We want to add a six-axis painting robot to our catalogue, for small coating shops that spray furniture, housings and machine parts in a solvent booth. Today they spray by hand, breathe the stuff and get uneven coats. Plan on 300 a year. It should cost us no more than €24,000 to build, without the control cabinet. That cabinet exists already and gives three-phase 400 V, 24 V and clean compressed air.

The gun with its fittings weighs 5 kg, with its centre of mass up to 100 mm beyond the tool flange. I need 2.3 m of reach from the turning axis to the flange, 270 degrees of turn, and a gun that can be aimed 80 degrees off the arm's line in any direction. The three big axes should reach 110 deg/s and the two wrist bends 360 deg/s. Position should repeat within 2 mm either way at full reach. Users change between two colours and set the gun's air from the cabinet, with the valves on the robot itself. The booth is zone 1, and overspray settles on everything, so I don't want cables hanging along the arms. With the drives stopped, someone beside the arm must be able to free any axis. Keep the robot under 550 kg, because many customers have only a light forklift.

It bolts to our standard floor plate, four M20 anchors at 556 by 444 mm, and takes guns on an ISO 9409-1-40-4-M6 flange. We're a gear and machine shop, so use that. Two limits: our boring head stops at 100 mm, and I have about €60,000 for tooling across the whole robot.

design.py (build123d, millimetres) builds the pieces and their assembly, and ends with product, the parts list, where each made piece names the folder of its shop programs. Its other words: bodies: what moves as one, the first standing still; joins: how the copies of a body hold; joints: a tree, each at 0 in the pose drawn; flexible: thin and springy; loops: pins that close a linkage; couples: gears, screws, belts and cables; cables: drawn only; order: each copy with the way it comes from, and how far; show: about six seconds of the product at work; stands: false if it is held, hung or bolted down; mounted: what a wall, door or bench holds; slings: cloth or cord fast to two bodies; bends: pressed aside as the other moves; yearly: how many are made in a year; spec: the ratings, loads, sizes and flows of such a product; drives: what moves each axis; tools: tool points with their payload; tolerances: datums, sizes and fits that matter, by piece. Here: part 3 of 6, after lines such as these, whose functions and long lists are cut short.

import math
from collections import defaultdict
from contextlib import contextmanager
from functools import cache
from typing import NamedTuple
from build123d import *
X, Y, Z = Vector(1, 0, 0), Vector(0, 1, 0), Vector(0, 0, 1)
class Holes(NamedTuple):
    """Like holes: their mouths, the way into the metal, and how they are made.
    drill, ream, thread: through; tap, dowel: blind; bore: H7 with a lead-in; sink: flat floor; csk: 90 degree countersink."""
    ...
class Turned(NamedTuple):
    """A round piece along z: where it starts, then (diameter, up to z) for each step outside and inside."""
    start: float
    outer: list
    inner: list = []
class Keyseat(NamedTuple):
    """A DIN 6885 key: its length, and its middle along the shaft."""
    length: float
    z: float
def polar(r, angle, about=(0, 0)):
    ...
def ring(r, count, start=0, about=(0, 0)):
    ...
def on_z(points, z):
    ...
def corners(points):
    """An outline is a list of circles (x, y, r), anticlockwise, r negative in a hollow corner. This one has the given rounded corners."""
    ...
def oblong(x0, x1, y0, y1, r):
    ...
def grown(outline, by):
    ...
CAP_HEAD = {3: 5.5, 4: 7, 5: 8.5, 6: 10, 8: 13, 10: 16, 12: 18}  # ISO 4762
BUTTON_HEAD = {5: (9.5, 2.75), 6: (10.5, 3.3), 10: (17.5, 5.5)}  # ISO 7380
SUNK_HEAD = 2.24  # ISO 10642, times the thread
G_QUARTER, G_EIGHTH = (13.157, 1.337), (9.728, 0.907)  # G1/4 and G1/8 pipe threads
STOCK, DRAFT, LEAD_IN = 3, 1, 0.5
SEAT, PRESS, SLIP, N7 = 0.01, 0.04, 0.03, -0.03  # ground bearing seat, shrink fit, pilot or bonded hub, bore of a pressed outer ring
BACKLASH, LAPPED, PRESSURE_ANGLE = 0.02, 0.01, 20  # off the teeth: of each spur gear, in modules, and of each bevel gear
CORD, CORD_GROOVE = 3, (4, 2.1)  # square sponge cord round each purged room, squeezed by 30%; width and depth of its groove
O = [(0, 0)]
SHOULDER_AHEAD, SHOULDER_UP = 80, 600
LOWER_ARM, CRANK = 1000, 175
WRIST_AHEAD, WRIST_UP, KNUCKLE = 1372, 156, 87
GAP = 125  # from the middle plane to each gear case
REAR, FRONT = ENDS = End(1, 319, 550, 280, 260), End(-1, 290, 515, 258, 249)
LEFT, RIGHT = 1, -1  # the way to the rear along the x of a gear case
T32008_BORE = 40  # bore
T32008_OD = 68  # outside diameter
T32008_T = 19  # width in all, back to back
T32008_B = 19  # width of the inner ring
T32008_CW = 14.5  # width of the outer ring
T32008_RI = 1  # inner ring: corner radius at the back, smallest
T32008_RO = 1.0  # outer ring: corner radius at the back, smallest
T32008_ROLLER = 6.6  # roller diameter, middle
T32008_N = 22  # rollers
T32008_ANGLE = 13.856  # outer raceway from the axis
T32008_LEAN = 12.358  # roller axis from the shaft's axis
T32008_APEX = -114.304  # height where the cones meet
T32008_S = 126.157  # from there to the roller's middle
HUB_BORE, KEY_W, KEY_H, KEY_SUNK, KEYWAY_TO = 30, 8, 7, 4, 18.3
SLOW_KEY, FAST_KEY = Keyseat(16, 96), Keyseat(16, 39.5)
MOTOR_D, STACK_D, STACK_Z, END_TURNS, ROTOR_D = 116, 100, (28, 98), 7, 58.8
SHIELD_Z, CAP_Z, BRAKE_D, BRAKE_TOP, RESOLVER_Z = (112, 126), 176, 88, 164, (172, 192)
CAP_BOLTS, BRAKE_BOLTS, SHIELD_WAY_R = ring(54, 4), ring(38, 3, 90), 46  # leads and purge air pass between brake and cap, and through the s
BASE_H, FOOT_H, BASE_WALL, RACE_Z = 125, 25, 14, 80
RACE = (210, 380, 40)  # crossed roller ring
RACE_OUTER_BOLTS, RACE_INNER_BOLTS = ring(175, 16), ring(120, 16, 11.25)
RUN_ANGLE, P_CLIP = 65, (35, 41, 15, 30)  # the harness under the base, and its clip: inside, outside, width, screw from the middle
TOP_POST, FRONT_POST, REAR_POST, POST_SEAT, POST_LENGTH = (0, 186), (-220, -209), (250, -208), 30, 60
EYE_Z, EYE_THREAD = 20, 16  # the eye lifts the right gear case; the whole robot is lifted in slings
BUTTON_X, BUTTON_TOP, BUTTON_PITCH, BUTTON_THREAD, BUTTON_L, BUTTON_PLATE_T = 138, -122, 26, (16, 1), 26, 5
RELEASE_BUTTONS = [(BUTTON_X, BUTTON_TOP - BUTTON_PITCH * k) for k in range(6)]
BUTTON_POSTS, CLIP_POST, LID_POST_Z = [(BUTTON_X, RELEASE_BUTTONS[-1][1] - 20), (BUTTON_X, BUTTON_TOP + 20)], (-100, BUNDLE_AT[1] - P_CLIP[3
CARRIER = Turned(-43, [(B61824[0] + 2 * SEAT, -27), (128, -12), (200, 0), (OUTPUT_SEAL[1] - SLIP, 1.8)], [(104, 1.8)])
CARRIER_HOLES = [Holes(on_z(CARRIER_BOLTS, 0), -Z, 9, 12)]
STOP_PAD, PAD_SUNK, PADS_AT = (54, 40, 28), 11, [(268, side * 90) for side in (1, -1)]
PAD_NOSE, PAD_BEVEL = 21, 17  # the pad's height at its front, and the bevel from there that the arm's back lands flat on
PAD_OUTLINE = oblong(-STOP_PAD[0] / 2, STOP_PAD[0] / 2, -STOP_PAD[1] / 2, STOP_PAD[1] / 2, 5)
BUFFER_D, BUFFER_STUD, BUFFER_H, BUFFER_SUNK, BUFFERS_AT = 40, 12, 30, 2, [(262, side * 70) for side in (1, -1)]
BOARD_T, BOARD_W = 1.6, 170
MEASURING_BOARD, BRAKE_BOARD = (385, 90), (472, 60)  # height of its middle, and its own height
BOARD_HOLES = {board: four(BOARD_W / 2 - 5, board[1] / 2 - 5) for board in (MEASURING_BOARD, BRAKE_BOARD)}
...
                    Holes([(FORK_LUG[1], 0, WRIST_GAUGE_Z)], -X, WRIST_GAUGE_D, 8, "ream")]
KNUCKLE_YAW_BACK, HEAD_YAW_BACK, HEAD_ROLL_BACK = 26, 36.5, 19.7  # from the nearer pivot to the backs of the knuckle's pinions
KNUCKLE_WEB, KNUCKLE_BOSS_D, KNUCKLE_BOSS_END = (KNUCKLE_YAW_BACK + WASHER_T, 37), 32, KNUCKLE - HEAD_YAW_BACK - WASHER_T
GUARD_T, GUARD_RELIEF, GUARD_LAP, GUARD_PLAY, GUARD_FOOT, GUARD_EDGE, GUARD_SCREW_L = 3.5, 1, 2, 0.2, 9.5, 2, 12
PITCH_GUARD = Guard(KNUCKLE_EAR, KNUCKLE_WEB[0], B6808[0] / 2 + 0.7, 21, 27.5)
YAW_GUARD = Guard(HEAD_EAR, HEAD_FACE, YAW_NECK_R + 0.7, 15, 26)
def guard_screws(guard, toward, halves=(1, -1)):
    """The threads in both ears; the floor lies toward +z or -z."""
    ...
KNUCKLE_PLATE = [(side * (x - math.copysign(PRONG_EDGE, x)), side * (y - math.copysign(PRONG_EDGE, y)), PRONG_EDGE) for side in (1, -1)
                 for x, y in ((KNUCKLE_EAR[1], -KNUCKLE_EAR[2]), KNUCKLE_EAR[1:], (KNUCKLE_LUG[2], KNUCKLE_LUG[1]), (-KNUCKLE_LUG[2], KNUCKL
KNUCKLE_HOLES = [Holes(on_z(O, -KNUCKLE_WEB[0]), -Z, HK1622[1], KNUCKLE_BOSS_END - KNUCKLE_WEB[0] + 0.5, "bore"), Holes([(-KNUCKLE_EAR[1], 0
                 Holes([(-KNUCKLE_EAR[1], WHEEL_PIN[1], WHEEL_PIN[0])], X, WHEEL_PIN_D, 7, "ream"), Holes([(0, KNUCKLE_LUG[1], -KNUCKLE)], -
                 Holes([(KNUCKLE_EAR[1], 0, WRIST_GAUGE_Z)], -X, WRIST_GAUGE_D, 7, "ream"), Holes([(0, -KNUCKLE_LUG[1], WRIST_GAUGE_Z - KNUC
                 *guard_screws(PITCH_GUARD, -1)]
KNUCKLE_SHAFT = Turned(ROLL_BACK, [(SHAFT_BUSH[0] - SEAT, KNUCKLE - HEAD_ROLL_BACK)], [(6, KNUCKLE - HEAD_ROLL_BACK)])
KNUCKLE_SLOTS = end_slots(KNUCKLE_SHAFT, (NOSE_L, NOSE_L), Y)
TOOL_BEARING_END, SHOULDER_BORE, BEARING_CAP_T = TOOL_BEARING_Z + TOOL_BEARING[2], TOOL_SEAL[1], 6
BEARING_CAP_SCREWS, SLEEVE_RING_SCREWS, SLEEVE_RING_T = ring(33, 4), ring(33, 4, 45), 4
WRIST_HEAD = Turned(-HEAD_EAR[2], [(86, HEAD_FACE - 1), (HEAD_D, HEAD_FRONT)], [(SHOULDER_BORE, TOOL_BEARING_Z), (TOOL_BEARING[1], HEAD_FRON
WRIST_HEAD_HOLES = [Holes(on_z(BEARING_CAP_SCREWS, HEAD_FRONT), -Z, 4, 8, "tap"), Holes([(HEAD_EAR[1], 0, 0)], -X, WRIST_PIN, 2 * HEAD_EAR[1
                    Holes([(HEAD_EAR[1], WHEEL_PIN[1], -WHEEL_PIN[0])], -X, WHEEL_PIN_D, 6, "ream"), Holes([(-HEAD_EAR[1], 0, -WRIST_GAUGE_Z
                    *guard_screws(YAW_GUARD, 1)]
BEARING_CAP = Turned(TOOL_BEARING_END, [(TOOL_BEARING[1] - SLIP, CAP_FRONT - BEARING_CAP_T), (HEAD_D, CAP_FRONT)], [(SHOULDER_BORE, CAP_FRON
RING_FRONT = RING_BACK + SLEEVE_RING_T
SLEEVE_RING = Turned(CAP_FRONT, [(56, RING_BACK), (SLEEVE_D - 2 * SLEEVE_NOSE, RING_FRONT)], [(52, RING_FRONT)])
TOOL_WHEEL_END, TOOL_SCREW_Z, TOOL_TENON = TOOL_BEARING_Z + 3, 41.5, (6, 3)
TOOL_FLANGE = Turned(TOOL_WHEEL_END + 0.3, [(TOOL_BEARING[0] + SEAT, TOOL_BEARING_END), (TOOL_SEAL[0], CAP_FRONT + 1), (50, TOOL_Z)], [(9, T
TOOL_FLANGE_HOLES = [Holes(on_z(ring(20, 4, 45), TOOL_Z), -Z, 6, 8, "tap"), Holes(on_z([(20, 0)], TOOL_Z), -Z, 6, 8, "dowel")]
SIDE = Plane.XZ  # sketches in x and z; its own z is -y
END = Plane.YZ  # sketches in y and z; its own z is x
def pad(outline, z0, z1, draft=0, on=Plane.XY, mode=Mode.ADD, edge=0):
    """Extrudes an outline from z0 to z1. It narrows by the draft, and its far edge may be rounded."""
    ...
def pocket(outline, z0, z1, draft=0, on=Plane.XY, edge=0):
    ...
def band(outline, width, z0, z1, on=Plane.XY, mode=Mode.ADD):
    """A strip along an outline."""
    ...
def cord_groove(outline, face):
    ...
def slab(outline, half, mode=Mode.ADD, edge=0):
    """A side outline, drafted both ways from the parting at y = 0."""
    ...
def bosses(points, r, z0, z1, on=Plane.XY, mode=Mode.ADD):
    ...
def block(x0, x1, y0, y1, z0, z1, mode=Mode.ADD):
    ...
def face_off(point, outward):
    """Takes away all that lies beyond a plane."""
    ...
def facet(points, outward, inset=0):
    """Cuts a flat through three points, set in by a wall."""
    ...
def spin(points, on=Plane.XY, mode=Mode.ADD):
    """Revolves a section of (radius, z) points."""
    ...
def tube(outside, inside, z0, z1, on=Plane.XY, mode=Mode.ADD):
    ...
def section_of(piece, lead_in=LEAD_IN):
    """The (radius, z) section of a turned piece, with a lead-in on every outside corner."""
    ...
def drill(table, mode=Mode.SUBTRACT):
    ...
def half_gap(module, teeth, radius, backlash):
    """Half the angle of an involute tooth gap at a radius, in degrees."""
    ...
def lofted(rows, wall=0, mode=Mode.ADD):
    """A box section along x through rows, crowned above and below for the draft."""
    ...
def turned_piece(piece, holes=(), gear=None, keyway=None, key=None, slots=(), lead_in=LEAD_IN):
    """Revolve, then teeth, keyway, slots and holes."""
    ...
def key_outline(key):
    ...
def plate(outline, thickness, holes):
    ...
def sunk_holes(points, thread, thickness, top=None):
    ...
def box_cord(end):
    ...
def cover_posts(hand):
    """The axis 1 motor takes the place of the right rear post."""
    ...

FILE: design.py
def make_bearing_carrier():
    return turned_piece(CARRIER, CARRIER_HOLES)


def cover_wing(wall, plan, top, edge=COVER_EDGE, corner=None):
    """A facetted wing on the +x side; with a wall, the room in it, which is open below and behind."""
    with BuildPart() as wing:
        block(20, 400, -500, 100, COVER_Z - 15, 300)
        for (xa, za), (xb, zb) in zip(plan, plan[1:]):
            facet([(xa, 0, za), (xb, 0, zb), (xa, 1, za)], X + Z, edge + 1.2 * wall * (xb > REAR.x))
        facet(top[:3], Y, edge)
        facet(top[2:], Y + Z, edge)
        if corner:
            facet(corner, Z, edge)
        offset(amount=edge - wall, kind=Kind.ARC)
        face_off((0, COVER_FOOT, COVER_Z), (0, -1, math.tan(math.radians(DRAFT))))
    return wing.part


@cache
def cover_body(hand, wall=0):
    """The skin of a cover, or with a wall the room in it: dome, two wings and the trunk between them."""
    with BuildPart() as body:
        with BuildSketch(Plane.XZ) as dome:
            Polygon(*[(-r, z) for r, z in DOME[::-1]], (-DOME[0][0], 0), (DOME[0][0], 0), *DOME, align=None)
            fillet([v for v in dome.vertices() if v.Y > COVER_Z + 1], COVER_EDGE)
            if wall:
                offset(amount=-wall)
            split(bisect_by=Plane.YZ)
        revolve(axis=Axis.Z)
        face_off((0, DOME_CUT + wall, TRUNK_Z[1]), (0, -1, 0.1))
        wings = (REAR_WING, FRONT_WING) if hand == LEFT else (FRONT_WING, MOTOR_WING)
        add([cover_wing(wall, *wings[0]), cover_wing(wall, *wings[1]).mirror(Plane.YZ)])
        with BuildPart():
            pad(grown(corners(TRUNK), 2 - wall), COVER_Z - 10, TRUNK_Z[1] - wall, DRAFT)
            half, top = TRUNK[-1][:2]
            for side in (1, -1):
                face_off((side * (half - TRUNK_BEVEL - 0.4 * wall), 0, TRUNK_Z[1] - wall), (side, 0, 1.2))
            face_off((0, top - 12 - 0.4 * wall, TRUNK_Z[1] - wall), (0, 1, 1))
            pad(grown(corners(TRUNK_PAD), -wall), TRUNK_Z[1] - wall, TRUNK_Z[1] + TRUNK_PAD_H - wall, 45)
        face_off((0, 0, COVER_Z), -Z)
    return body.part


def cover_relief():
    """Below the wings only the trunk's outer skirt goes on."""
    with BuildPart() as part:
        block(-130, 130, -500, 0, COVER_Z, TRUNK_Z[0])
        face_off((0, COVER_FOOT + 0.1, COVER_Z), (0, 1, -math.tan(math.radians(DRAFT))))
    return part.part


@cache
def cover_room(hand):
    with BuildPart() as room:
        add(cover_body(hand, COVER_WALL))
        bosses(cover_posts(hand), 16, TRUNK_Z[0], COVER_SEAT - 2, mode=Mode.SUBTRACT)
    return room.part


def cover_holes(hand):
    posts = cover_posts(hand)
    holes = [Holes(on_z(posts, COVER_SEAT - 2), Z, 18, 2, "sink"), Holes(on_z(posts, TRUNK_Z[0]), -Z, 22, TRUNK_Z[0] - COVER_SCREW_Z, "sink"), Holes(on_z(posts, COVER_SEAT), Z, 9, 10)]
    return holes + [Holes([(-REAR.x, z - SHOULDER_UP, y - GAP) for y, z in WING_SCREWS], X, 5, 11, "thread"), Holes(on_z(RELEASE_BUTTONS, TRUNK_Z[0]), -Z, 20, 18, "sink")] * (hand == RIGHT)


def cover(hand):
    with BuildPart() as part:
        add(cover_body(hand))
        add([cover_room(hand), cover_relief()], mode=Mode.SUBTRACT)
        if hand == RIGHT:
            face_off((-REAR.x, 0, 0), -X)
        drill(cover_holes(hand))
    return part.part


def make_left_cover():
    return cover(LEFT)


def make_right_cover():
    return cover(RIGHT)


PANEL_HOLES = {end: sunk_holes(PANEL_SCREWS[end], 5, PANEL_T) for end in ENDS}
BUTTON_PLATE = [(x, y, 13) for x, y in BUTTON_POSTS]
BUTTON_PLATE_HOLES = [Holes(on_z(BUTTON_POSTS, BUTTON_PLATE_T), -Z, 5.5, BUTTON_PLATE_T), Holes(on_z(RELEASE_BUTTONS, BUTTON_PLATE_T), -Z, BUTTON_THREAD[0], BUTTON_PLATE_T, "thread", BUTTON_THREAD[1])]


def make_rear_panel():
    return plate(REAR_PANEL, PANEL_T, PANEL_HOLES[REAR])


def make_front_panel():
    return plate(FRONT_PANEL, PANEL_T, PANEL_HOLES[FRONT])


def make_button_plate():
    return plate(BUTTON_PLATE, BUTTON_PLATE_T, BUTTON_PLATE_HOLES)


def bare_board(board):
    with BuildPart() as part:
        with BuildSketch():
            Rectangle(BOARD_W, board[1])
            with Locations(*BOARD_HOLES[board]):
                Circle(1.6, mode=Mode.SUBTRACT)
        extrude(amount=BOARD_T)
    return part.part


def make_measuring_board():
    return bare_board(MEASURING_BOARD)


def make_brake_release_board():
    return bare_board(BRAKE_BOARD)


# ================================================================ lower arm, crank and link
PROCESS_SEAT = oblong(PROCESS_AT[0] - 106, PROCESS_AT[0] + 106, PROCESS_AT[1] - 78, PROCESS_AT[1] + 78, 8)
SOLENOID_SEAT = oblong(SOLENOID_AT[0] - 30, SOLENOID_AT[0] + 30, SOLENOID_AT[1] - 20, SOLENOID_AT[1] + 20, 8)


@cache
def lower_arm_skin():
    with BuildPart() as part:
        slab(ARM_OUTLINE, ARM_HALF, edge=ARM_EDGE)
        slab([(0, LOWER_ARM, EAR_R)], EAR_Y[1] + STOCK)
        bosses(O, 62, 1 - ARM_HALF, -HUB_Y - 3 - STOCK, SIDE)
        pad(SIDE_PLATE, 1 - ARM_HALF, -ARM_SEAT - STOCK, DRAFT, SIDE)
        for seat in (PROCESS_SEAT, SOLENOID_SEAT):
            pad(seat, ARM_HALF - 1, ARM_SEAT + STOCK, DRAFT, SIDE)
    return part.part


def lower_arm_gaps(wall=0, mode=Mode.ADD):
    """The foot's fork, the channel in which the link nests, and the elbow's fork."""
    slab(grown(corners([(150, -150, 12), (150, FOOT_Z, 12), (-104, FOOT_Z, 12), (-102, 30, 12), (-150, 30, 12), (-150, -150, 12)]), wall), FOOT_HALF + 4 * wall, mode, 5)
    slab(grown(oblong(CHANNEL_X, 140, 150, 850, 14), wall), CHANNEL_HALF + wall, mode, 10 + wall)
    slab(grown(oblong(-170, 150, FORK_Z, LOWER_ARM + 90, 12), wall), EAR_Y[0] + wall, mode, 6 + wall)


@cache
def lower_arm_prints():
    with BuildPart() as part:
        lower_arm_gaps()
        pad(ARM_WINDOW, ARM_WALL + 4 - ARM_HALF, -ARM_SEAT - 25, DRAFT, SIDE)
    return part.part


@cache
def lower_arm_core():
    with BuildPart() as part:
        slab(grown(ARM_OUTLINE, -ARM_WALL), ARM_HALF - ARM_WALL, edge=4)
        face_off((0, 0, LOWER_ARM - 65), Z)
        face_off((0, 0, FOOT_Z + ARM_WALL + 1), -Z)
        lower_arm_gaps(ARM_WALL, Mode.SUBTRACT)
        bosses(LINK_BUFFERS, 10, CHANNEL_X, LINK_BUFFER_X - BUFFER_STUD - 1, END, Mode.SUBTRACT)
        with Locations((ARM_CABLE_X, 0, FOOT_Z), (ARM_CABLE_X, 0, FORK_Z)):
            Cylinder(ARM_CABLE_D / 2, 40)  # ways for the harness
        add(lower_arm_prints())
        bosses(LINK_BUFFERS, BUFFER_D / 2 + 1, CHANNEL_X - 1, LINK_BUFFER_X, END, Mode.SUBTRACT)
    return part.part


def make_lower_arm():
    with BuildPart() as part:
        add(lower_arm_skin())
        add(lower_arm_core(), mode=Mode.SUBTRACT)
        face_off((0, HUB_Y + 3, 0), Y)
        for side in (1, -1):
            block(-200, 200, side * ARM_SEAT, side * 200, 200, 800, Mode.SUBTRACT)
            block(-200, 200, side * EAR_Y[1], side * 200, 900, 1100, Mode.SUBTRACT)
        block(-150, ARM_GATE_X, -1, ARM_HALF, 700, 800, Mode.SUBTRACT)  # the gate is milled off
        drill(ARM_HOLES)
    return part.part


SIDE_PLATE_T = 3
SIDE_PLATE_HOLES = [Holes(on_z(SIDE_PLATE_SCREWS, SIDE_PLATE_T), -Z, 5.5, SIDE_PLATE_T)]


def make_side_plate():
    return plate(SIDE_PLATE, SIDE_PLATE_T, SIDE_PLATE_HOLES)


@cache
def crank_casting():
    with BuildPart() as part:
        pad([(0, 0, CRANK_R[0]), (CRANK, 0, CRANK_R[1])], CRANK_WEB[1] + STOCK, CRANK_WEB[0], DRAFT, edge=4)
        pad([(0, 0, CRANK_HUB_D / 2)], CRANK_WEB[0], -3 - STOCK, DRAFT)
    return part.part


def make_crank():
    with BuildPart() as part:
        add(crank_casting())
        block(-100, 300, -100, 100, -3, CRANK_WEB[1], Mode.INTERSECT)
        drill(CRANK_HOLES)
    return part.part


def make_crank_pin():
    return turned_piece(CRANK_PIN, CRANK_PIN_HOLES)


def make_link_tube():
    deep, wide, wall, corner = LINK_SECTION
    with BuildPart() as part:
        with BuildSketch(Plane.XY.offset(LINK_END)):
            RectangleRounded(deep, wide, corner)
            RectangleRounded(deep - 2 * wall, wide - 2 * wall, corner - wall, mode=Mode.SUBTRACT)
        extrude(amount=LOWER_ARM - 2 * LINK_END)
    return part.part


def make_link_eye():
    with BuildPart() as part:
        pad(LINK_EYE, -LINK_SECTION[1] / 2, LINK_SECTION[1] / 2)
        for side in (1, -1):
            block(-40, LINK_END - 12, -40, 40, side * EYE_T / 2, side * 40, Mode.SUBTRACT)
        with BuildPart(mode=Mode.SUBTRACT):
            block(LINK_END, LINK_END + 30, -40, 40, -40, 40)
            pocket(link_plug(), LINK_END, LINK_END + 30, on=END)
        drill(LINK_EYE_HOLES)
        tube(CIRCLIP_GROOVE[0], 0, GE20[3] / 2, GE20[3] / 2 + CIRCLIP_GROOVE[1], mode=Mode.SUBTRACT)
    return part.part


def link_plug():
    deep, wide, wall, corner = LINK_SECTION
    return grown(oblong(-deep / 2, deep / 2, -wide / 2, wide / 2, corner + 1), -wall - 0.2)


def make_link_pin():
    return turned_piece(LINK_PIN, LINK_PIN_HOLES)


def make_link_spacer():
    return turned_piece(LINK_SPACER)


def make_elbow_shaft():
    return turned_piece(ELBOW_SHAFT)


def make_elbow_spacer():
    return turned_piece(ELBOW_SPACER)


def make_elbow_cap():
    return turned_piece(ELBOW_CAP, ELBOW_CAP_HOLES)


PROCESS_OUTLINE = oblong(-PROCESS_HALF[0], PROCESS_HALF[0], -PROCESS_HALF[1], PROCESS_HALF[1], 14)


@cache
def process_box_skin():
    with BuildPart() as part:
        pad(grown(PROCESS_OUTLINE, 3), -STOCK, 28, DRAFT, edge=2)
        pad(PROCESS_OUTLINE, 0, PROCESS_DEPTH + STOCK, 3)
    return part.part


@cache
def process_box_core():
    with BuildPart() as part:
        pad(grown(PROCESS_OUTLINE, -6), -STOCK, PROCESS_DEPTH - 8, 3, edge=3)
        bosses(PROCESS_BOLTS, 14, PROCESS_DEPTH, -STOCK, mode=Mode.SUBTRACT)
    return part.part

def make_process_box():
    with BuildPart() as part:
        add(process_box_skin())
        add(process_box_core(), mode=Mode.SUBTRACT)
        block(-200, 200, -200, 200, 0, PROCESS_DEPTH, Mode.INTERSECT)
        drill(PROCESS_BOX_HOLES)
    return part.part


BRACKET_HOLES = [Holes(on_z(BRACKET_SCREWS, BRACKET_T), -Z, 5.5, BRACKET_T), Holes(on_z(VALVE_SCREWS, BRACKET_T), -Z, 5, BRACKET_T, "thread"), Holes(on_z([VALVE_FEED], BRACKET_T), -Z, 10, BRACKET_T),
                 Holes(on_z([GUN_PORT], BRACKET_T), -Z, G_EIGHTH[0], BRACKET_T, "thread", G_EIGHTH[1])]


def make_valve_bracket():
    return plate(VALVE_BRACKET, BRACKET_T, BRACKET_HOLES)


# ================================================================ upper arm
def tail_face(upper):
    """One of the tail's two faces: origin on the crease, x across the arm, y away from the crease."""
    (x0, z0), (x1, z1) = TAIL[1], TAIL[2 * upper]
    along = Vector(x1 - x0, 0, z1 - z0).normalized()
    across = Y if upper else -Y
    return Plane((x0, 0, z0), x_dir=across, z_dir=across.cross(along))


REAR_COVER_THREADS = [Holes([tuple(tail_face(k).from_local_coords((side * REAR_SCREW_Y, REAR_SCREW_RUN[k]))) for side in (1, -1)], -tail_face(k).z_dir, 5, 11, "tap") for k in (0, 1)]


def cut_tail(beyond, draft=0):
    for face in map(tail_face, (0, 1)):
        for side in (1, -1) if draft else (0,):
            face_off(face.origin + face.z_dir * beyond, face.z_dir + Y * (side * math.tan(math.radians(draft))))


def keel():
    start, end = KEEL_LEAN_X
    with BuildPart() as part:
        for run in (0, 0.5, 1):
            side = [(KEEL_HALF + 1 + run ** 2 * (y - KEEL_HALF - 1), z) for y, z in KEEL_TAIL]
            with BuildSketch(END.offset(start + run * (end - start))):
                Polygon(*side, *((-y, z) for y, z in side[::-1]), align=None)
        loft()
        extrude(part.faces().sort_by(Axis.X)[0], start - SEAM_X)
        slab(KEEL, KEEL_TAIL[1][0], Mode.INTERSECT)
        fillet([e for e in part.edges() if all(abs(v.Y) > 1 for v in e.vertices()) and abs(e.center().X - start) > 0.01], KEEL_EDGE)
    return part.part


@cache
def rear_housing_skin():
    with BuildPart() as part:
        lofted(HOUSING_ROWS)
        add(keel())
        cut_tail(2 * STOCK - 0.2, DRAFT)
    return part.part


def keel_port():
    """The harness comes in here"""
    with BuildPart() as part:
        pad([(KEEL_PORT_X, 0, KEEL_PORT_D / 2 - STOCK)], -45, 42)
    return part.part


@cache
def rear_housing_core():
    with BuildPart() as part:
        lofted([(SEAM_X - 50, 75, 64.5, 208, 18, 18), (SPIGOT_X + PLATE_T, 75, 64.5, 208, 18, 18), (-285, 83, 61, 214, 12, 14)] + HOUSING_ROWS[1:], HOUSING_WALL)
        cut_tail(-16)
        with BuildPart(mode=Mode.SUBTRACT):
            block(BULKHEAD_X[0] - STOCK, BULKHEAD_X[1] + 1, -100, 100, 0, 300)
            pocket(grown(MOTOR_WINDOW, -STOCK), SEAM_X, 0, on=END)
        for outline in KEEL_POCKETS:
            slab(outline, KEEL_HALF - 9, edge=5)
        lofted([(x, *HAND_HOLE) for x in (150, 260)])  # behind the rear cover
        add(keel_port())
    return part.part


PIN_NOTCH = [(CRANK, -30, 10), (CRANK, 0, 10)]
LINK_SLOT = oblong(-SLOT_HALF, SLOT_HALF, -30, SLOT_TOP, 8.5)


def make_rear_housing():
    with BuildPart() as part:
        add(rear_housing_skin())
        add(rear_housing_core(), mode=Mode.SUBTRACT)
        cut_tail(0)
        face_off((SEAM_X, 0, 0), -X)
        pocket(SPIGOT, SEAM_X, BULKHEAD_X[0], on=END)
        pocket(grown(SPIGOT, SPIGOT_LEAD_IN), SEAM_X, SEAM_X + 2 * SPIGOT_LEAD_IN, 45, END)
        pocket(MOTOR_WINDOW, BULKHEAD_X[0], BULKHEAD_X[1] + 2, on=END)
        for seat in BOLT_SEATS:
            pocket([(*at, BOLT_SEAT_D / 2) for at in (seat, WINDOW_MIDDLE)], BULKHEAD_X[1], BULKHEAD_X[1] + STOCK, on=END)
        for upper, outline in enumerate(TAIL_CORD):
            cord_groove(outline, tail_face(upper))
        pocket(LINK_SLOT, SLOT_X, TAIL[1][0], on=END)
        pocket([(0, z, EYE_ROOM_D / 2) for z in EYE_ROOM_Z], *EYE_ROOM_X, on=END)
        pocket(PIN_NOTCH, -100, 100, on=SIDE)
        drill(HOUSING_HOLES + REAR_COVER_THREADS)
    return part.part


def make_rear_cover():
    """One bend, on the tail's crease."""
    lower, upper = tail_face(0), tail_face(1)
    ends = [face.from_local_coords((0, leg)) for face, leg in zip((lower, upper), REAR_COVER_LEGS)]
    peak = lower.origin + (lower.z_dir + upper.z_dir) * (REAR_COVER_T / (1 + lower.z_dir.dot(upper.z_dir)))
    with BuildPart() as part:
        with BuildSketch(SIDE) as side:
            Polygon(*[(p.X, p.Z) for p in (ends[0], ends[0] + lower.z_dir * REAR_COVER_T, peak, ends[1] + upper.z_dir * REAR_COVER_T, ends[1], lower.origin)], align=None)
            for at, radius in ((peak, 2 * REAR_COVER_T), (lower.origin, REAR_COVER_T)):
                fillet(side.vertices().sort_by_distance((at.X, at.Z))[0], radius)
        extrude(amount=REAR_COVER_HALF, both=True)
        fillet([e for e in part.edges() if abs(e.length - REAR_COVER_T) < 0.01], REAR_COVER_CORNER)
        drill([Holes(holes.at, -holes.way, 5.5, REAR_COVER_T) for holes in REAR_COVER_THREADS])
    return part.part


WRIST_LINE = Plane((0, 0, WRIST_UP), x_dir=Y, z_dir=X)


@cache
def tapered_arm_skin():
    with BuildPart() as part:
        lofted(TAPER_ROWS)
        lofted(NOSE_ROWS)
        spin([(0, COLLAR[0][1]), *COLLAR, (0, COLLAR[-1][1])], WRIST_LINE.rotated((-90, 0, 0)))
        slab(oblong(TAPER_GATE[0] - 25, TAPER_GATE[0] + 25, TAPER_GATE[1] - STOCK, TAPER_GATE[1] + 4, 1), 16)
        for x, way in ((COLLAR_X - STOCK, -X), (SPIGOT_X + STOCK, X)):
            for side in (1, -1):
                face_off(Vector(x, 0, 0) - way * 0.1, way + Y * (side * math.tan(math.radians(DRAFT))))
    return part.part


@cache
def tapered_arm_core():
    with BuildPart() as part:
        lofted([(COLLAR_X + 26, *TAPER_ROWS[1][1:]), *TAPER_ROWS[1:4], (GEAR_FLOOR_X - 14, *TAPER_ROWS[3][1:])], TAPER_WALL)
        bosses([(0, WRIST_UP)], 27, GEAR_FLOOR_X, GEAR_FLOOR_X - 16, END, Mode.SUBTRACT)
        tube(50, 0, COLLAR_X - 60, COLLAR_X + 40, WRIST_LINE)
        tube(34, 0, GEAR_FLOOR_X - 20, GEAR_FLOOR_X + 10, WRIST_LINE)
        tube(70, 0, GEAR_FLOOR_X + STOCK, SPIGOT_X + 60, WRIST_LINE)
    return part.part


def make_tapered_arm():
    with BuildPart() as part:
        add(tapered_arm_skin())
        add(tapered_arm_core(), mode=Mode.SUBTRACT)
        block(COLLAR_X, SPIGOT_X, -200, 200, 0, 300, Mode.INTERSECT)
        with BuildPart(mode=Mode.SUBTRACT):
            block(SEAM_X - SEAM_GAP, 0, -200, 200, 0, 300)
            pocket(grown(SPIGOT, -SLIP), SEAM_X - SEAM_GAP, SPIGOT_X - SPIGOT_LEAD_IN, on=END)
            pocket(grown(SPIGOT, -SLIP), SPIGOT_X - SPIGOT_LEAD_IN, SPIGOT_X + SPIGOT_LEAD_IN, 45, END)
        pocket(DRIVE_ROOM, GEAR_FLOOR_X, SPIGOT_X, on=END)
        block(TAPER_GATE[0] - 30, TAPER_GATE[0] + 30, -20, 20, 0, TAPER_GATE[1], Mode.SUBTRACT)
        drill(TAPER_HOLES)
    return part.part


MOTOR_PLATE = grown(SPIGOT, -1)


def make_motor_plate():
    return plate(MOTOR_PLATE, PLATE_T, MOTOR_PLATE_HOLES)


def make_roll_motor_spacer():
    return turned_piece(ROLL_SPACER, ROLL_SPACER_HOLES)


def make_drive_pinion():
    return turned_piece(DRIVE_PINION_BLANK, DRIVE_PINION_HOLES, gear=DRIVE_PINION, keyway=SMALL_KEYWAY)


def make_outer_tube_wheel():
    return turned_piece(OUTER_WHEEL_BLANK, gear=DRIVE_WHEEL, keyway=OUTER_KEYWAY)


def make_middle_tube_wheel():
    return turned_piece(MIDDLE_WHEEL_BLANK, gear=DRIVE_WHEEL, keyway=MIDDLE_KEYWAY)


def make_roll_coupling():
    return turned_piece(COUPLING, COUPLING_HOLES, keyway=SMALL_KEYWAY)


def make_outer_drive_tube():
    return turned_piece(OUTER_TUBE, slots=OUTER_SLOTS)


def make_middle_drive_tube():
    return turned_piece(MIDDLE_TUBE, slots=MIDDLE_SLOTS)


def make_inner_drive_tube():
    return turned_piece(INNER_TUBE, INNER_TUBE_HOLES, slots=INNER_SLOTS)


# ================================================================ wrist
def prongs(size, root, at=0, on=END):
    """Two round-ended prongs with rounded outer edges, from z = root to a pivot at z = at."""
    inner, outer, radius = size
    with BuildSketch(on.offset(inner), mode=Mode.PRIVATE) as prong:
        with Locations((0, at)):
            Circle(radius)
        with Locations((0, at + math.copysign(50, root - at))):
            Rectangle(2 * radius, 100)
    with BuildPart() as pair:
        extrude(prong.sketch, outer - inner, dir=on.z_dir)
        fillet(pair.faces().sort_by(Axis(on.origin, on.z_dir))[-1].edges(), PRONG_EDGE)
        face_off((0, 0, root), Z * (root - at))
        mirror(about=on)
    add(pair.part)


def make_wrist_fork():
    with BuildPart() as part:
        spin(section_of(WRIST_FORK))
        face_off((0, 0, FORK_FACE), -Z)
        prongs(FORK_LUG, FORK_FACE)
        drill(WRIST_FORK_HOLES)
    return part.part


def make_wrist_knuckle():
    with BuildPart() as part:
        pad(KNUCKLE_PLATE, -KNUCKLE_WEB[1], -KNUCKLE_WEB[0])
        tube(KNUCKLE_BOSS_D, 0, -KNUCKLE_BOSS_END, -KNUCKLE_WEB[1])
        prongs(KNUCKLE_EAR, -KNUCKLE_WEB[0])
        prongs(KNUCKLE_LUG, -KNUCKLE_WEB[1], -KNUCKLE, SIDE)
        drill(KNUCKLE_HOLES)
    return part.part


def make_wrist_head():
    with BuildPart() as part:
        tube(SLEEVE_D, 0, HEAD_FACE, CAP_FRONT)
        prongs(HEAD_EAR, HEAD_FACE)
        spin(section_of(WRIST_HEAD._replace(start=-CAP_FRONT)), mode=Mode.INTERSECT)
        drill(WRIST_HEAD_HOLES)
    return part.part


BEARING_CAP_HOLES = sunk_holes(BEARING_CAP_SCREWS, 4, BEARING_CAP_T, CAP_FRONT) + [Holes(on_z(SLEEVE_RING_SCREWS, CAP_FRONT), -Z, 4, BEARING_CAP_T, "thread")]
SLEEVE_RING_HOLES = sunk_holes(SLEEVE_RING_SCREWS, 4, SLEEVE_RING_T, RING_FRONT) + [Holes([(30, 0, RING_FRONT)], -Z, 3, 1, "sink")]  # the zero mark of axis 6 faces the flange's dowel hole


def make_bearing_cap():
    return turned_piece(BEARING_CAP, BEARING_CAP_HOLES)


def make_sleeve_ring():
    return turned_piece(SLEEVE_RING, SLEEVE_RING_HOLES)


def make_knuckle_shaft():
    return turned_piece(KNUCKLE_SHAFT, slots=KNUCKLE_SLOTS)


def make_tool_flange():
    wide, deep = TOOL_TENON
    with BuildPart() as part:
        spin(section_of(TOOL_FLANGE))
        block(-TOOL_BEARING[0], TOOL_BEARING[0], -wide / 2, wide / 2, TOOL_FLANGE.start, TOOL_FLANGE.start + deep, Mode.SUBTRACT)
        drill(TOOL_FLANGE_HOLES)
    return part.part


def guard_half(guard):
    """The half on +y of a drum about x, with its feet toward -z."""
    (inner, _, radius), foot = guard.ear, GUARD_PLAY - guard.floor
    half, outside, between = inner + GUARD_LAP, radius + GUARD_T, inner - GUARD_PLAY

    def drum(r):
        return [(0, 0, r), (0, -2 * guard.floor, r)]

    with BuildPart() as part:
        pad(drum(outside), -half, half, on=END)
        face_off((0, 0, foot), -Z)
        pocket([(0, 0, guard.slot), (0, 2 * outside, guard.slot)], -2 * outside, 2 * outside, on=SIDE)
        skin = [e for e in part.edges() if abs(math.hypot((e @ 0.5).Y, max((e @ 0.5).Z, 0)) - outside) < 0.01]
        fillet([e for e in skin if abs((e @ 0.5).Z) > 0.01], GUARD_EDGE)
        face_off((0, GUARD_PLAY, 0), -Y)
        pocket(drum(radius), -half, half, on=END)
        pocket(drum(radius + GUARD_RELIEF), -between, between, on=END)
        for side in (1, -1):
            block(side * guard.foot, side * between, guard.screw - 4, radius + GUARD_RELIEF, foot, GUARD_FOOT - guard.floor)
        drill([holes._replace(d=holes.d + GUARD_PLAY, depth=GUARD_SCREW_L + LEAD_IN, kind="sink") for holes in guard_screws(guard, -1, [1])])
    return part.part


def make_pitch_guard():
    return guard_half(PITCH_GUARD)


def make_yaw_guard():
    return guard_half(YAW_GUARD)


SLEEVE_Z, SLEEVE_MOUTH = (-KNUCKLE - CAP_FRONT - LIP_WALL, FORK_FACE + 8), 57


def sleeve_body():
    with BuildPart() as body:
        pad([(0, 0, SLEEVE_D / 2)], SLEEVE_Z[1], SLEEVE_Z[0], edge=SLEEVE_NOSE)
    return body.part


def sleeve_room():
    with BuildPart() as room:
        tube(SLEEVE_D - 2 * CUFF_WALL, 0, 0, SLEEVE_Z[1])
        pad([(0, 0, BEAD_D / 2)], FORK_FACE + BEAD_W, SLEEVE_Z[0] + LIP_WALL, edge=(BEAD_D - HEAD_D) / 2)
        drill([Holes(on_z(points, SLEEVE_Z[0]), Z, d, LIP_WALL) for points, d in ((O, SLEEVE_MOUTH), (SLEEVE_RING_SCREWS, 4.5))], Mode.ADD)
    return room.part


def make_wrist_sleeve():
    """A skin of 55 Shore A between a cuff and a lip. It keeps paint out and grease in, and holds no pressure: it breathes through the forearm's two vent plugs.
    A full bend stretches its outer side over the greased guards by a quarter, which takes about 6 N m."""
    with BuildPart() as part:
        add(sleeve_body())
        add(sleeve_room(), mode=Mode.SUBTRACT)
    return part.part


# ================================================================ bought parts
def make_ring(outside, inside, z0, z1):
    with BuildPart() as part:
        tube(outside, inside, z0, z1)
    return part.part


def make_washer(shaft, outside, room):
    return make_ring(outside, shaft + FLOAT, 0, room - FLOAT)


def hexagon(flats, z0, z1, mode=Mode.ADD):
    with BuildSketch(Plane.XY.offset(z0)) as six:
        RegularPolygon(flats / 2, 6, major_radius=False)
    extrude(six.sketch, z1 - z0, mode=mode)


def shank(d, length):
    return [(0, -length), (0.4 * d, -length), (d / 2, 0.1 * d - length)]


def make_cap_screw(d, length):
    with BuildPart() as part:
        spin(shank(d, length) + [(d / 2, 0), (CAP_HEAD[d] / 2, 0), (CAP_HEAD[d] / 2, 0.9 * d), (CAP_HEAD[d] / 2 - 0.09 * d, d), (0, d)])
        hexagon(0.8 * d, 0.45 * d, d, Mode.SUBTRACT)
    return part.part


def make_button_screw(d, length):
    r, high = BUTTON_HEAD[d][0] / 2, BUTTON_HEAD[d][1]
    with BuildPart() as part:
        with BuildSketch(Plane.XZ):
            with BuildLine():
                Polyline((0.45 * r, high), (0, high), *shank(d, length), (d / 2, 0), (r, 0), (r, 0.15 * high))
                RadiusArc((0.45 * r, high), (r, 0.15 * high), 1.1 * r)
            make_face()
        revolve(axis=Axis.Z)
        hexagon(0.6 * d, 0.4 * high, high, Mode.SUBTRACT)
    return part.part


def make_sunk_screw(d, length):
    with BuildPart() as part:
        spin(shank(d, length) + [(d / 2, (1 - SUNK_HEAD) * d / 2), (SUNK_HEAD * d / 2, 0), (0, 0)])
        hexagon(0.6 * d, -0.44 * d, 0, Mode.SUBTRACT)
    return part.part


def make_set_screw(d, length):
    with BuildPart() as part:
        spin(shank(d, length) + [(d / 2, 0), (0, 0)])
        hexagon(d / 2, -0.4 * d, 0, Mode.SUBTRACT)
    return part.part


def make_dowel(d, length):
    return turned_piece(Turned(0, [(d, length)]), lead_in=d / 10)


def make_diamond_pin():
    """Its head is relieved to two lands 2 wide: it clocks to 0.02, and lets its hole lie 0.08 off along x."""
    with BuildPart() as part:
        spin(section_of(Turned(0, [(8 + 2 * SEAT, 10.5), (8 - 4 * SEAT, 20)])))
        for side in (1, -1):
            for land in (1, -1):
                with BuildPart(mode=Mode.SUBTRACT):
                    block(0, side * 5, 0, land * 5, 11, 20)
                    face_off((side, land * 3.85, 0), (-side * math.tan(math.radians(60)), -land, 0))
    return part.part


def make_bush(bore, outside, length):
    return turned_piece(Turned(0, [(outside + PRESS, length)], [(bore + SLIP, length)]))


def make_flanged_bush():
    return turned_piece(Turned(-1, [(20, 0), (PIN_BUSH + PRESS, 6)], [(WRIST_PIN + FLOAT, 6)]), lead_in=0.2)


def make_needle_bush(bore, outside, width):
    """Cup and needles as one ring"""
    return turned_piece(Turned(-width / 2, [(outside + 2 * SEAT, width / 2)], [(bore + SEAT, width / 2)]))


def cord(outline, face):
    band(outline, CORD, -CORD_GROOVE[1], CORD - CORD_GROOVE[1], face)


def make_panel_seal(end):
    with BuildPart() as part:
        cord(box_cord(end), END.offset(end.x))
    return part.part


def make_cover_seal():
    faces = tail_face(0), tail_face(1)
    with BuildPart() as part:
        for outline, face, other in zip(TAIL_CORD, faces, faces[::-1]):
            with BuildPart():
                cord(outline, face)
                face_off(face.origin, other.y_dir - face.y_dir)
    return part.part


def make_key():
    with BuildPart() as part:
        pad(key_outline(Keyseat(SLOW_KEY.length, 0)), HUB_BORE / 2 - KEY_SUNK, HUB_BORE / 2 - KEY_SUNK + KEY_H, on=END)
    return part.part


def make_tube_key():
    with BuildPart() as part:
        block(0, TUBE_KEY_W, -TUBE_KEY_W / 2, TUBE_KEY_W / 2, -TUBE_KEY_L, 0)
    return part.part


def make_o_ring(inside, thick):
    with BuildPart() as part:
        Torus((inside + thick) / 2, thick / 2)
    return part.part


def make_wave_washer(outside, inside, sheet, high):
    rims = [Edge.make_spline([(*polar(d / 2, a), (high - sheet) * math.cos(math.radians(1.5 * a)) ** 2) for a in range(0, 360, 10)], periodic=True) for d in (inside, outside)]
    with BuildPart() as part:
        extrude(Face.make_surface_from_curves(*rims), sheet, dir=Z)
    return part.part


def make_circlip():
    r = CIRCLIP_GROOVE[0] / 2
    with BuildPart() as part:
        with BuildSketch():
            Circle(r)
            with Locations((0, -0.7)):
                Circle(r - 2.7, mode=Mode.SUBTRACT)
            Rectangle(10, 2 * r, align=(Align.CENTER, Align.MAX), mode=Mode.SUBTRACT)
            with Locations(*(polar(r - 2.9, 270 + a) for a in (-22, 22))):
                Circle(2.5)
                Circle(1.25, mode=Mode.SUBTRACT)
        extrude(amount=CIRCLIP_GROOVE[1] - 0.1)
    return part.part


COLLAR_D, COLLAR_L = 22, 12


def make_pin_collar():
    return turned_piece(Turned(0, [(COLLAR_D, COLLAR_L)], [(WRIST_PIN + 0.05, COLLAR_L)]), [Holes([(0, COLLAR_D / 2, COLLAR_L / 2)], -Y, 6, 7)], lead_in=0.3)


def make_buffer(high):
    with BuildPart() as part:
        spin(shank(8, BUFFER_STUD) + [(4, 0), (0, 0)])
        pad([(0, 0, BUFFER_D / 2)], 0, high, edge=2)
    return part.part


def make_stop_pad():
    with BuildPart() as part:
        pad(PAD_OUTLINE, 0, STOP_PAD[2], edge=2)
        face_off((-STOP_PAD[0] / 2, 0, PAD_NOSE), (-math.tan(math.radians(PAD_BEVEL)), 0, 1))
    return part.part


def make_harness_clip():
    inside, outside, width, reach = P_CLIP
    with BuildPart() as part:
        tube(outside, inside, -width / 2, width / 2, Plane((-reach, 0, outside / 2), z_dir=Y))
        pad(oblong(-reach - 2, 8, -width / 2, width / 2, 1), 0, 2)
        tube(6.4, 0, 0, 2, mode=Mode.SUBTRACT)
    return part.part


def ball_track(bore, outside, width, gap=0):
    """Where the two rings part; the row of balls is a ridge on the inner one"""
    r = bore / 2 + 0.16 * (outside - bore) + gap
    return [(r, 0), (r, 0.2 * width), (r + 0.07 * (outside - bore), 0.5 * width), (r, 0.8 * width), (r, width)]


def roller_track(bore, outside, width, gap=0):
    """The inner ring's raceway, with its one rib on top: it slides out of the rollers, which stay in the outer ring and are one with it"""
    r, rib = bore / 2 + 0.12 * (outside - bore) + gap, bore / 2 + 0.18 * (outside - bore) + 50 * gap
    return [(r - LEAD_IN * (not gap), 0), (r, 1.5), (r, 0.8 * width - gap), (rib, 0.8 * width - gap), (rib, width)]


def crossed_track(bore, outside, width, gap=0):
    """Where the two rings part; the crossed rollers are a ridge on the inner one"""
    r = bore / 2 + 0.2 * (outside - bore) + gap
    return [(r, 0), (r, 0.2 * width), (r + 0.3 * width, 0.5 * width), (r, 0.8 * width), (r, width)]


def make_inner_ring(bore, outside, width, track=ball_track):
    with BuildPart() as part:
        spin([(bore / 2, 0), *track(bore, outside, width), (bore / 2, width)])
    return part.part


def make_outer_ring(bore, outside, width, track=ball_track):
    r = outside / 2
    with BuildPart() as part:
        spin([(r - 0.3, 0), (r, 0.3), (r, width - 0.3), (r - 0.3, width), *track(bore, outside, width, 0.04)[::-1]])
    return part.part


def taper_race(bore, outside, z):
    return bore / 2 + 0.33 * (outside - bore) + z * math.tan(math.radians(14))


def make_taper_outer(bore, outside, width, cup):
    with BuildPart() as part:
        spin([(taper_race(bore, outside, 0), 0), (outside / 2 - 1, 0), (outside / 2, 1), (outside / 2, cup), (taper_race(bore, outside, cup), cup)])
    return part.part


def make_taper_inner(bore, outside, width, cup):
    """The cone with its rollers and cage as one ring"""
    rib, cage = bore / 2 + 0.12 * (outside - bore), taper_race(bore, outside, 0) - 0.04 * (outside - bore)
    with BuildPart() as part:
        spin([(bore / 2, 0), (rib, 0), (rib, 3), (cage - 1.5, 2), (cage - 1.5, -0.08 * width), (cage, -0.08 * width), (cage, 1.7),
              *((taper_race(bore, outside, z) - 0.03, z) for z in (1.5, cup - 0.5)), (rib + 0.12 * (outside - bore), width - 3), (rib + 0.12 * (outside - bore), width), (bore / 2, width)])
    return part.part

def make_t32008_outer_ring():
    slope = math.tan(math.radians(T32008_ANGLE))
    with BuildPart() as ring:
        Cylinder(T32008_OD / 2, T32008_CW, align=(Align.CENTER, Align.CENTER, Align.MIN))
        fillet(ring.edges().filter_by(GeomType.CIRCLE).sort_by(Axis.Z)[0], T32008_RO)
        Cone(0.04 - T32008_APEX * slope, 0.04 + (T32008_CW - T32008_APEX) * slope, T32008_CW, align=(Align.CENTER, Align.CENTER, Align.MIN), mode=Mode.SUBTRACT)
    return ring.part


def make_t32008_inner_ring():
    half = math.radians(T32008_ANGLE - T32008_LEAN)  # the roller's own taper
    slope = math.tan(math.radians(T32008_LEAN) - half)
    long = 0.68 * T32008_B
    low, high = T32008_T - 0.87 * T32008_B, T32008_T - 0.19 * T32008_B  # the raceway lies between two ribs
    r_low, r_high = (low - T32008_APEX) * slope + 0.05, (high - T32008_APEX) * slope + 0.05
    cage = (T32008_BORE + T32008_OD) / 4 + 0.2 * T32008_ROLLER
    flare = 0.41 * T32008_B * math.tan(math.radians(T32008_LEAN))
    with BuildPart() as ring:
        with Locations((0, 0, (low + high) / 2)):
            Cone(cage - flare, cage + flare, 0.82 * T32008_B)
            Cone(cage - flare - 0.12 * T32008_ROLLER, cage + flare - 0.12 * T32008_ROLLER, 0.82 * T32008_B, mode=Mode.SUBTRACT)
        with Locations(*[Rot(0, 0, 360 * k / T32008_N) * Pos(0, 0, T32008_APEX) * Rot(0, T32008_LEAN, 0) * Pos(0, 0, T32008_S) for k in range(T32008_N)]):
            Cone((T32008_S - long / 2) * math.tan(half), (T32008_S + long / 2) * math.tan(half), long)
        with BuildSketch(Plane.XZ):
            Polygon((T32008_BORE / 2, T32008_T - T32008_B), (r_low + 0.12 * T32008_ROLLER, T32008_T - T32008_B), (r_low + 0.12 * T32008_ROLLER, low), (r_low, low), (r_high, high),
                    (r_high + 0.35 * T32008_ROLLER, high), (r_high + 0.35 * T32008_ROLLER, T32008_T), (T32008_BORE / 2, T32008_T), align=None)
        revolve(axis=Axis.Z)
        fillet(ring.edges().filter_by(GeomType.CIRCLE).group_by(Axis.Z)[-1].sort_by(SortBy.RADIUS)[0], T32008_RI)
    return ring.part


RACE_PITCH, RACE_ROLLER = 148.65, 11


def race_split(gap):
    return [(RACE_PITCH + gap + out, RACE[2] / 2 + z) for out, z in ((0, -RACE[2] / 2), (0, -RACE_ROLLER), (RACE_ROLLER, 0), (0, RACE_ROLLER), (0, RACE[2] / 2))]


def make_slewing_outer():
    with BuildPart() as part:
        spin([(RACE[1] / 2, 0), (RACE[1] / 2, RACE[2]), *race_split(0.03)[::-1]])
        tube(RACE[1], RACE[1] - 3, RACE[2] / 2 - 3, RACE[2] / 2 + 3, mode=Mode.SUBTRACT)  # grease groove, with two holes to the rollers
        drill([Holes([(x, y, RACE[2] / 2)], -Vector(x, y).normalized(), 3, 33) for x, y in ring(RACE[1] / 2, 2, 11.25)])
        drill([Holes(on_z(RACE_OUTER_BOLTS, RACE[2]), -Z, 14, RACE[2]), Holes(on_z(RACE_OUTER_BOLTS, RACE[2]), -Z, 20, 13)])
    return part.part


def make_slewing_inner():
    with BuildPart() as part:
        spin([(RACE[0] / 2, 0), *race_split(0), (RACE[0] / 2, RACE[2])])
        drill([Holes(on_z(RACE_INNER_BOLTS, RACE[2]), -Z, 12, RACE[2])])
    return part.part


def make_seal(shaft, outside, width):
    r, big = shaft / 2, outside / 2
    case, lip = min(1.4, 0.3 * (big - r)), min(2.4, 0.45 * (big - r))
    with BuildPart() as part:
        spin([(r + lip / 3, 0), (big, 0), (big, width), (big - case, width), (big - case, case), (r + lip, case), (r + lip, 0.85 * width), (r, 0.85 * width), (r, 0.6 * width)])
    return part.part


def make_windings():
    with BuildPart() as part:
        tube(94, 66, STACK_Z[0] - END_TURNS, STACK_Z[0])
        tube(94, 66, STACK_Z[1], STACK_Z[1] + END_TURNS)
        with BuildSketch(Plane.XY.offset(STACK_Z[0])):
            with PolarLocations(40, 12):
                Circle(6)
        extrude(amount=STACK_Z[1] - STACK_Z[0])
    return part.part


def make_stator():
    with BuildPart() as part:
        tube(STACK_D, ROTOR_D + 1.2, *STACK_Z)
        drill([Holes(on_z(ring(40, 12), STACK_Z[0]), Z, 12, STACK_Z[1] - STACK_Z[0])])
    return part.part


def make_brake_body():
    with BuildPart() as part:
        tube(BRAKE_D, 32, SHIELD_Z[1] + 7.3, BRAKE_TOP)
        for x, y in BRAKE_BOLTS:
            pad([(x, y, 4.5)], SHIELD_Z[1], BRAKE_TOP)
        drill([Holes(on_z(BRAKE_BOLTS, BRAKE_TOP), -Z, 5.3, BRAKE_TOP - SHIELD_Z[1])])
    return part.part


def make_brake_disc():
    return turned_piece(Turned(SHIELD_Z[1] + 0.2, [(65, SHIELD_Z[1] + 7.2), (30, SHIELD_Z[1] + 20)], [(18, SHIELD_Z[1] + 20)]))


def make_socket(thread, length, flats, high, bore):
    """A screw-in connector or fitting, with the key that clocks its plug."""
    with BuildPart() as part:
        tube(thread, 0, -length, 0)
        hexagon(flats, 0, 4)
        tube(flats - 1, bore, 4, high)
        block(bore / 2 - 1, bore / 2 + 0.5, -0.7, 0.7, 4, high - 2)
    return part.part


def make_fitting(thread, length, flats, high, hose):
    with BuildPart() as part:
        tube(thread, 0, -length, 0)
        hexagon(flats, 0, 8)
        tube(flats - 2, 0, 8, high)
        tube(hose, 0, -length, high, mode=Mode.SUBTRACT)
    return part.part


LUG_END = (-16, 0, 2.5)


def make_earth_stud():
    """With its lock washer, ring lug and nut."""
    with BuildPart() as part:
        tube(6, 0, -10, 11)
        tube(11, 0, 0, 2.5)
        block(LUG_END[0], 0, -2.5, 2.5, 1, 2.5)
        block(LUG_END[0], -8, -2.5, 2.5, 1, 4.5)
        hexagon(10, 2.5, 7.5)
    return part.part


def make_anchor_bolt():
    """Stud, washer and nut; its length in the floor is left off"""
    with BuildPart() as part:
        spin(section_of(Turned(-FOOT_H, [(20, 0), (37, 3), (20, 42)]), 1))
        hexagon(30, 3, 19)
    return part.part


def make_cable_sleeve():
    """Its flange covers the tie bolts, and its mouth is rounded."""
    flange = 4
    with BuildPart() as part:
        spin(section_of(Turned(-60, [(39.8, -12), (40.1, 0), (88, flange)], [(36, flange)]), 0))
        fillet(part.faces().sort_by(Axis.Z)[-1].edges(), flange - 0.5)
    return part.part


def make_oil_plug():
    with BuildPart() as part:
        spin(shank(12, 12) + [(6, 0), (8.5, 0), (8.5, 3), (0, 3)])
        hexagon(6, -4, 3, Mode.SUBTRACT)
    return part.part


def make_breather():
    with BuildPart() as part:
        spin(shank(12, 8) + [(6, 0), (0, 0)])
        hexagon(17, 0, 6)
        pad([(0, 0, 7)], 6, 13, edge=2)
        drill([Holes(on_z(O, -8), Z, 4, 18), Holes([(7, 0, 8)], -X, 2, 14)])
    return part.part


def make_grease_nipple():
    with BuildPart() as part:
        spin(shank(10, 5.5) + [(5, 0), (4, 3), (2.4, 7), (3.25, 9), (2.2, 11), (0, 11)])
        hexagon(11, 0, 3)
        tube(2, 0, -5.5, 9, mode=Mode.SUBTRACT)
    return part.part


def make_release_button():
    with BuildPart() as part:
        spin([(0, -BUTTON_L), (7, -BUTTON_L), (7, -10), (BUTTON_THREAD[0] / 2, -10), (BUTTON_THREAD[0] / 2, 0), (0, 0)])
        hexagon(19, 0, 4)
        tube(18, 14, 4, 12)  # the guard
        tube(13, 0, 4, 11)
    return part.part


def make_cover_post():
    with BuildPart() as part:
        tube(8, 0, -14, 0)
        hexagon(13, 0, POST_LENGTH)
        tube(8, 0, POST_LENGTH - 18, POST_LENGTH, mode=Mode.SUBTRACT)
    return part.part


def make_lifting_eye():
    with BuildPart() as part:
        spin(shank(12, EYE_THREAD) + [(6, 0), (11, 0), (11, 4), (7, 6), (7, 44), (13, 48), (13, 55), (0, 55)])
        with Locations(Pos(0, 0, 74) * Rot(0, 0, 35) * Rot(0, 90, 0)):
            Torus(23, 4)
    return part.part


def make_spherical_inner():
    with BuildPart() as part:
        Sphere(GE20[4] / 2)
        tube(GE20[1], GE20[0], -GE20[2] / 2, GE20[2] / 2, mode=Mode.INTERSECT)
    return part.part


def make_spherical_outer():
    with BuildPart() as part:
        Cylinder(GE20[1] / 2, GE20[3])
        Sphere(GE20[4] / 2 + 0.02, mode=Mode.SUBTRACT)
    return part.part


SERVO_L, SERVO_SOCKETS, SERVO_STACK, SERVO_BRAKE, SERVO_RESOLVER = 200, (-14, 14), (84, 130), (140, 168), (174, 190)


def make_servo_case():
    """Planetary gearhead and motor housing, with its two sockets at the tail."""
    with BuildPart() as part:
        spin(section_of(Turned(-3, [(40 - SLIP, 0), (60, 66), (58, SERVO_L)], [(17.06, 18), (44.06, 58), (9.06, 76), (50, SERVO_L - 8), (9.06, SERVO_L - 3), (0, SERVO_L)])))
        drill([Holes(on_z(GEARHEAD_BOLTS, 0), Z, 5, 12)])
        for y in SERVO_SOCKETS:
            pad([(y, 0, 7)], SERVO_L, SERVO_L + 14)
    return part.part


def make_servo_output():
    with BuildPart() as part:
        spin(section_of(Turned(-39, [(GEARHEAD_SHAFT, -13), (17, 18.05), (44, 57.95)], [(0, 44), (9.1, 57.95)])))
        block(0, 9, -SMALL_KEYWAY[0] / 2, SMALL_KEYWAY[0] / 2, -37, -18)
    return part.part


def make_servo_rotor():
    return turned_piece(Turned(44.5, [(9, 76.05), (14, SERVO_STACK[0]), (27, SERVO_STACK[1]), (14, SERVO_BRAKE[0] - 4), (44, SERVO_BRAKE[0] - 0.1), (14, SERVO_RESOLVER[0]), (22, SERVO_L - 8.05), (9, SERVO_L - 3.5)]))


def bevel_gear(pair, wheel, front, back, holes=(), nose=None, flat=None):
    """A straight bevel gear with its apex at the origin. front and back: its section from the bore to the teeth, and from the teeth to the bore.
    A pinion has a tooth on +x, a wheel a gap. nose: the radii, start and length of the key on -x that drives its tube. flat: where a sector ends on -x."""
    module, teeth, mate = pair.module, pair[1 + wheel], pair[2 - wheel]
    cone, long, shift = math.atan2(teeth, mate), module * math.hypot(teeth, mate) / 2, module * pair.shift * (-1 if wheel else 1)
    toe, virtual, play = 1 - pair.width / long, teeth / math.cos(cone), LAPPED - 2 * shift * math.tan(math.radians(PRESSURE_ANGLE))

    def on_back_cone(rise, at=1):
        return at * (long * math.sin(cone) + (rise + shift) * math.cos(cone)), at * (long * math.cos(cone) - (rise + shift) * math.sin(cone))

    ray, gap = Vector(math.sin(cone), 0, math.cos(cone)), []
    for side in (1, -1):
        for rise in [module * k for k in (-1.25, -0.6, 0, 0.6, 1.25)][::side]:
            r, z = on_back_cone(rise)
            point = Vector(*polar(r, side * half_gap(module, virtual, module * virtual / 2 + rise + shift, play) / math.cos(cone)), z)
            gap.append(point * (long / point.dot(ray)))
    with BuildPart() as part:
        spin([*front, on_back_cone(-1.4 * module, toe), on_back_cone(module, toe), on_back_cone(module), on_back_cone(-1.4 * module), *back])
        with PolarLocations(0, teeth, 0 if wheel else 180 / teeth):
            add(Solid.make_loft([Wire.make_polygon([p * at for p in gap]) for at in (toe - 0.005, 1.005)], ruled=True), mode=Mode.SUBTRACT)
        if nose:
            block(-nose[0], -nose[1], SEAT - TUBE_KEY_W / 2, TUBE_KEY_W / 2 - SEAT, nose[2], nose[2] + nose[3])
        if flat:
            face_off((-flat, 0, 0), -X)
        drill(holes)
    return part.part


# Along the pin of axis 4: roll idler, yaw idler, washer, pitch wheel. Along the pin of axis 5: washer, roll cluster, washer, yaw wheel.
IDLER_R, IDLER_HUB_R, ROLL_IDLER_Z, CLUSTER_Z = (WRIST_PIN + FLOAT) / 2, 8, (-4, 11.5), (WASHER_T - HEAD_EAR[0], 11)
YAW_IDLER_Z = ROLL_IDLER_Z[1] + FLOAT, ROLL_IDLER_Z[1] + FLOAT + HK1210[2]
YAW_HUB_R, YAW_SCREW_Z, TOOL_WHEEL_FLOOR = 21, 20, 20.6


def roll_pinion(pair, front, neck, seat, shaft):
    """With a shank that is keyed and bonded in the end of a hollow shaft."""
    outside, bore = shaft.outer[0][0], shaft.inner[0][0]
    r, end = (bore - SLIP) / 2, seat + 12
    return bevel_gear(pair, 0, [(0, front)], [neck, (neck[0], seat), (r, seat), (r, end - LEAD_IN), (r - LEAD_IN, end), (0, end)], nose=(r - 1, outside / 2 - LEAD_IN, seat, NOSE_L))


def make_roll_bevel_pinion(shaft):
    return roll_pinion(ROLL_BEVEL, 9.7, (10, 17), ROLL_BACK, shaft)


def make_head_roll_pinion():
    return roll_pinion(ROLL_STAGE, 13.5, (6.3, 19.4), HEAD_ROLL_BACK, KNUCKLE_SHAFT)
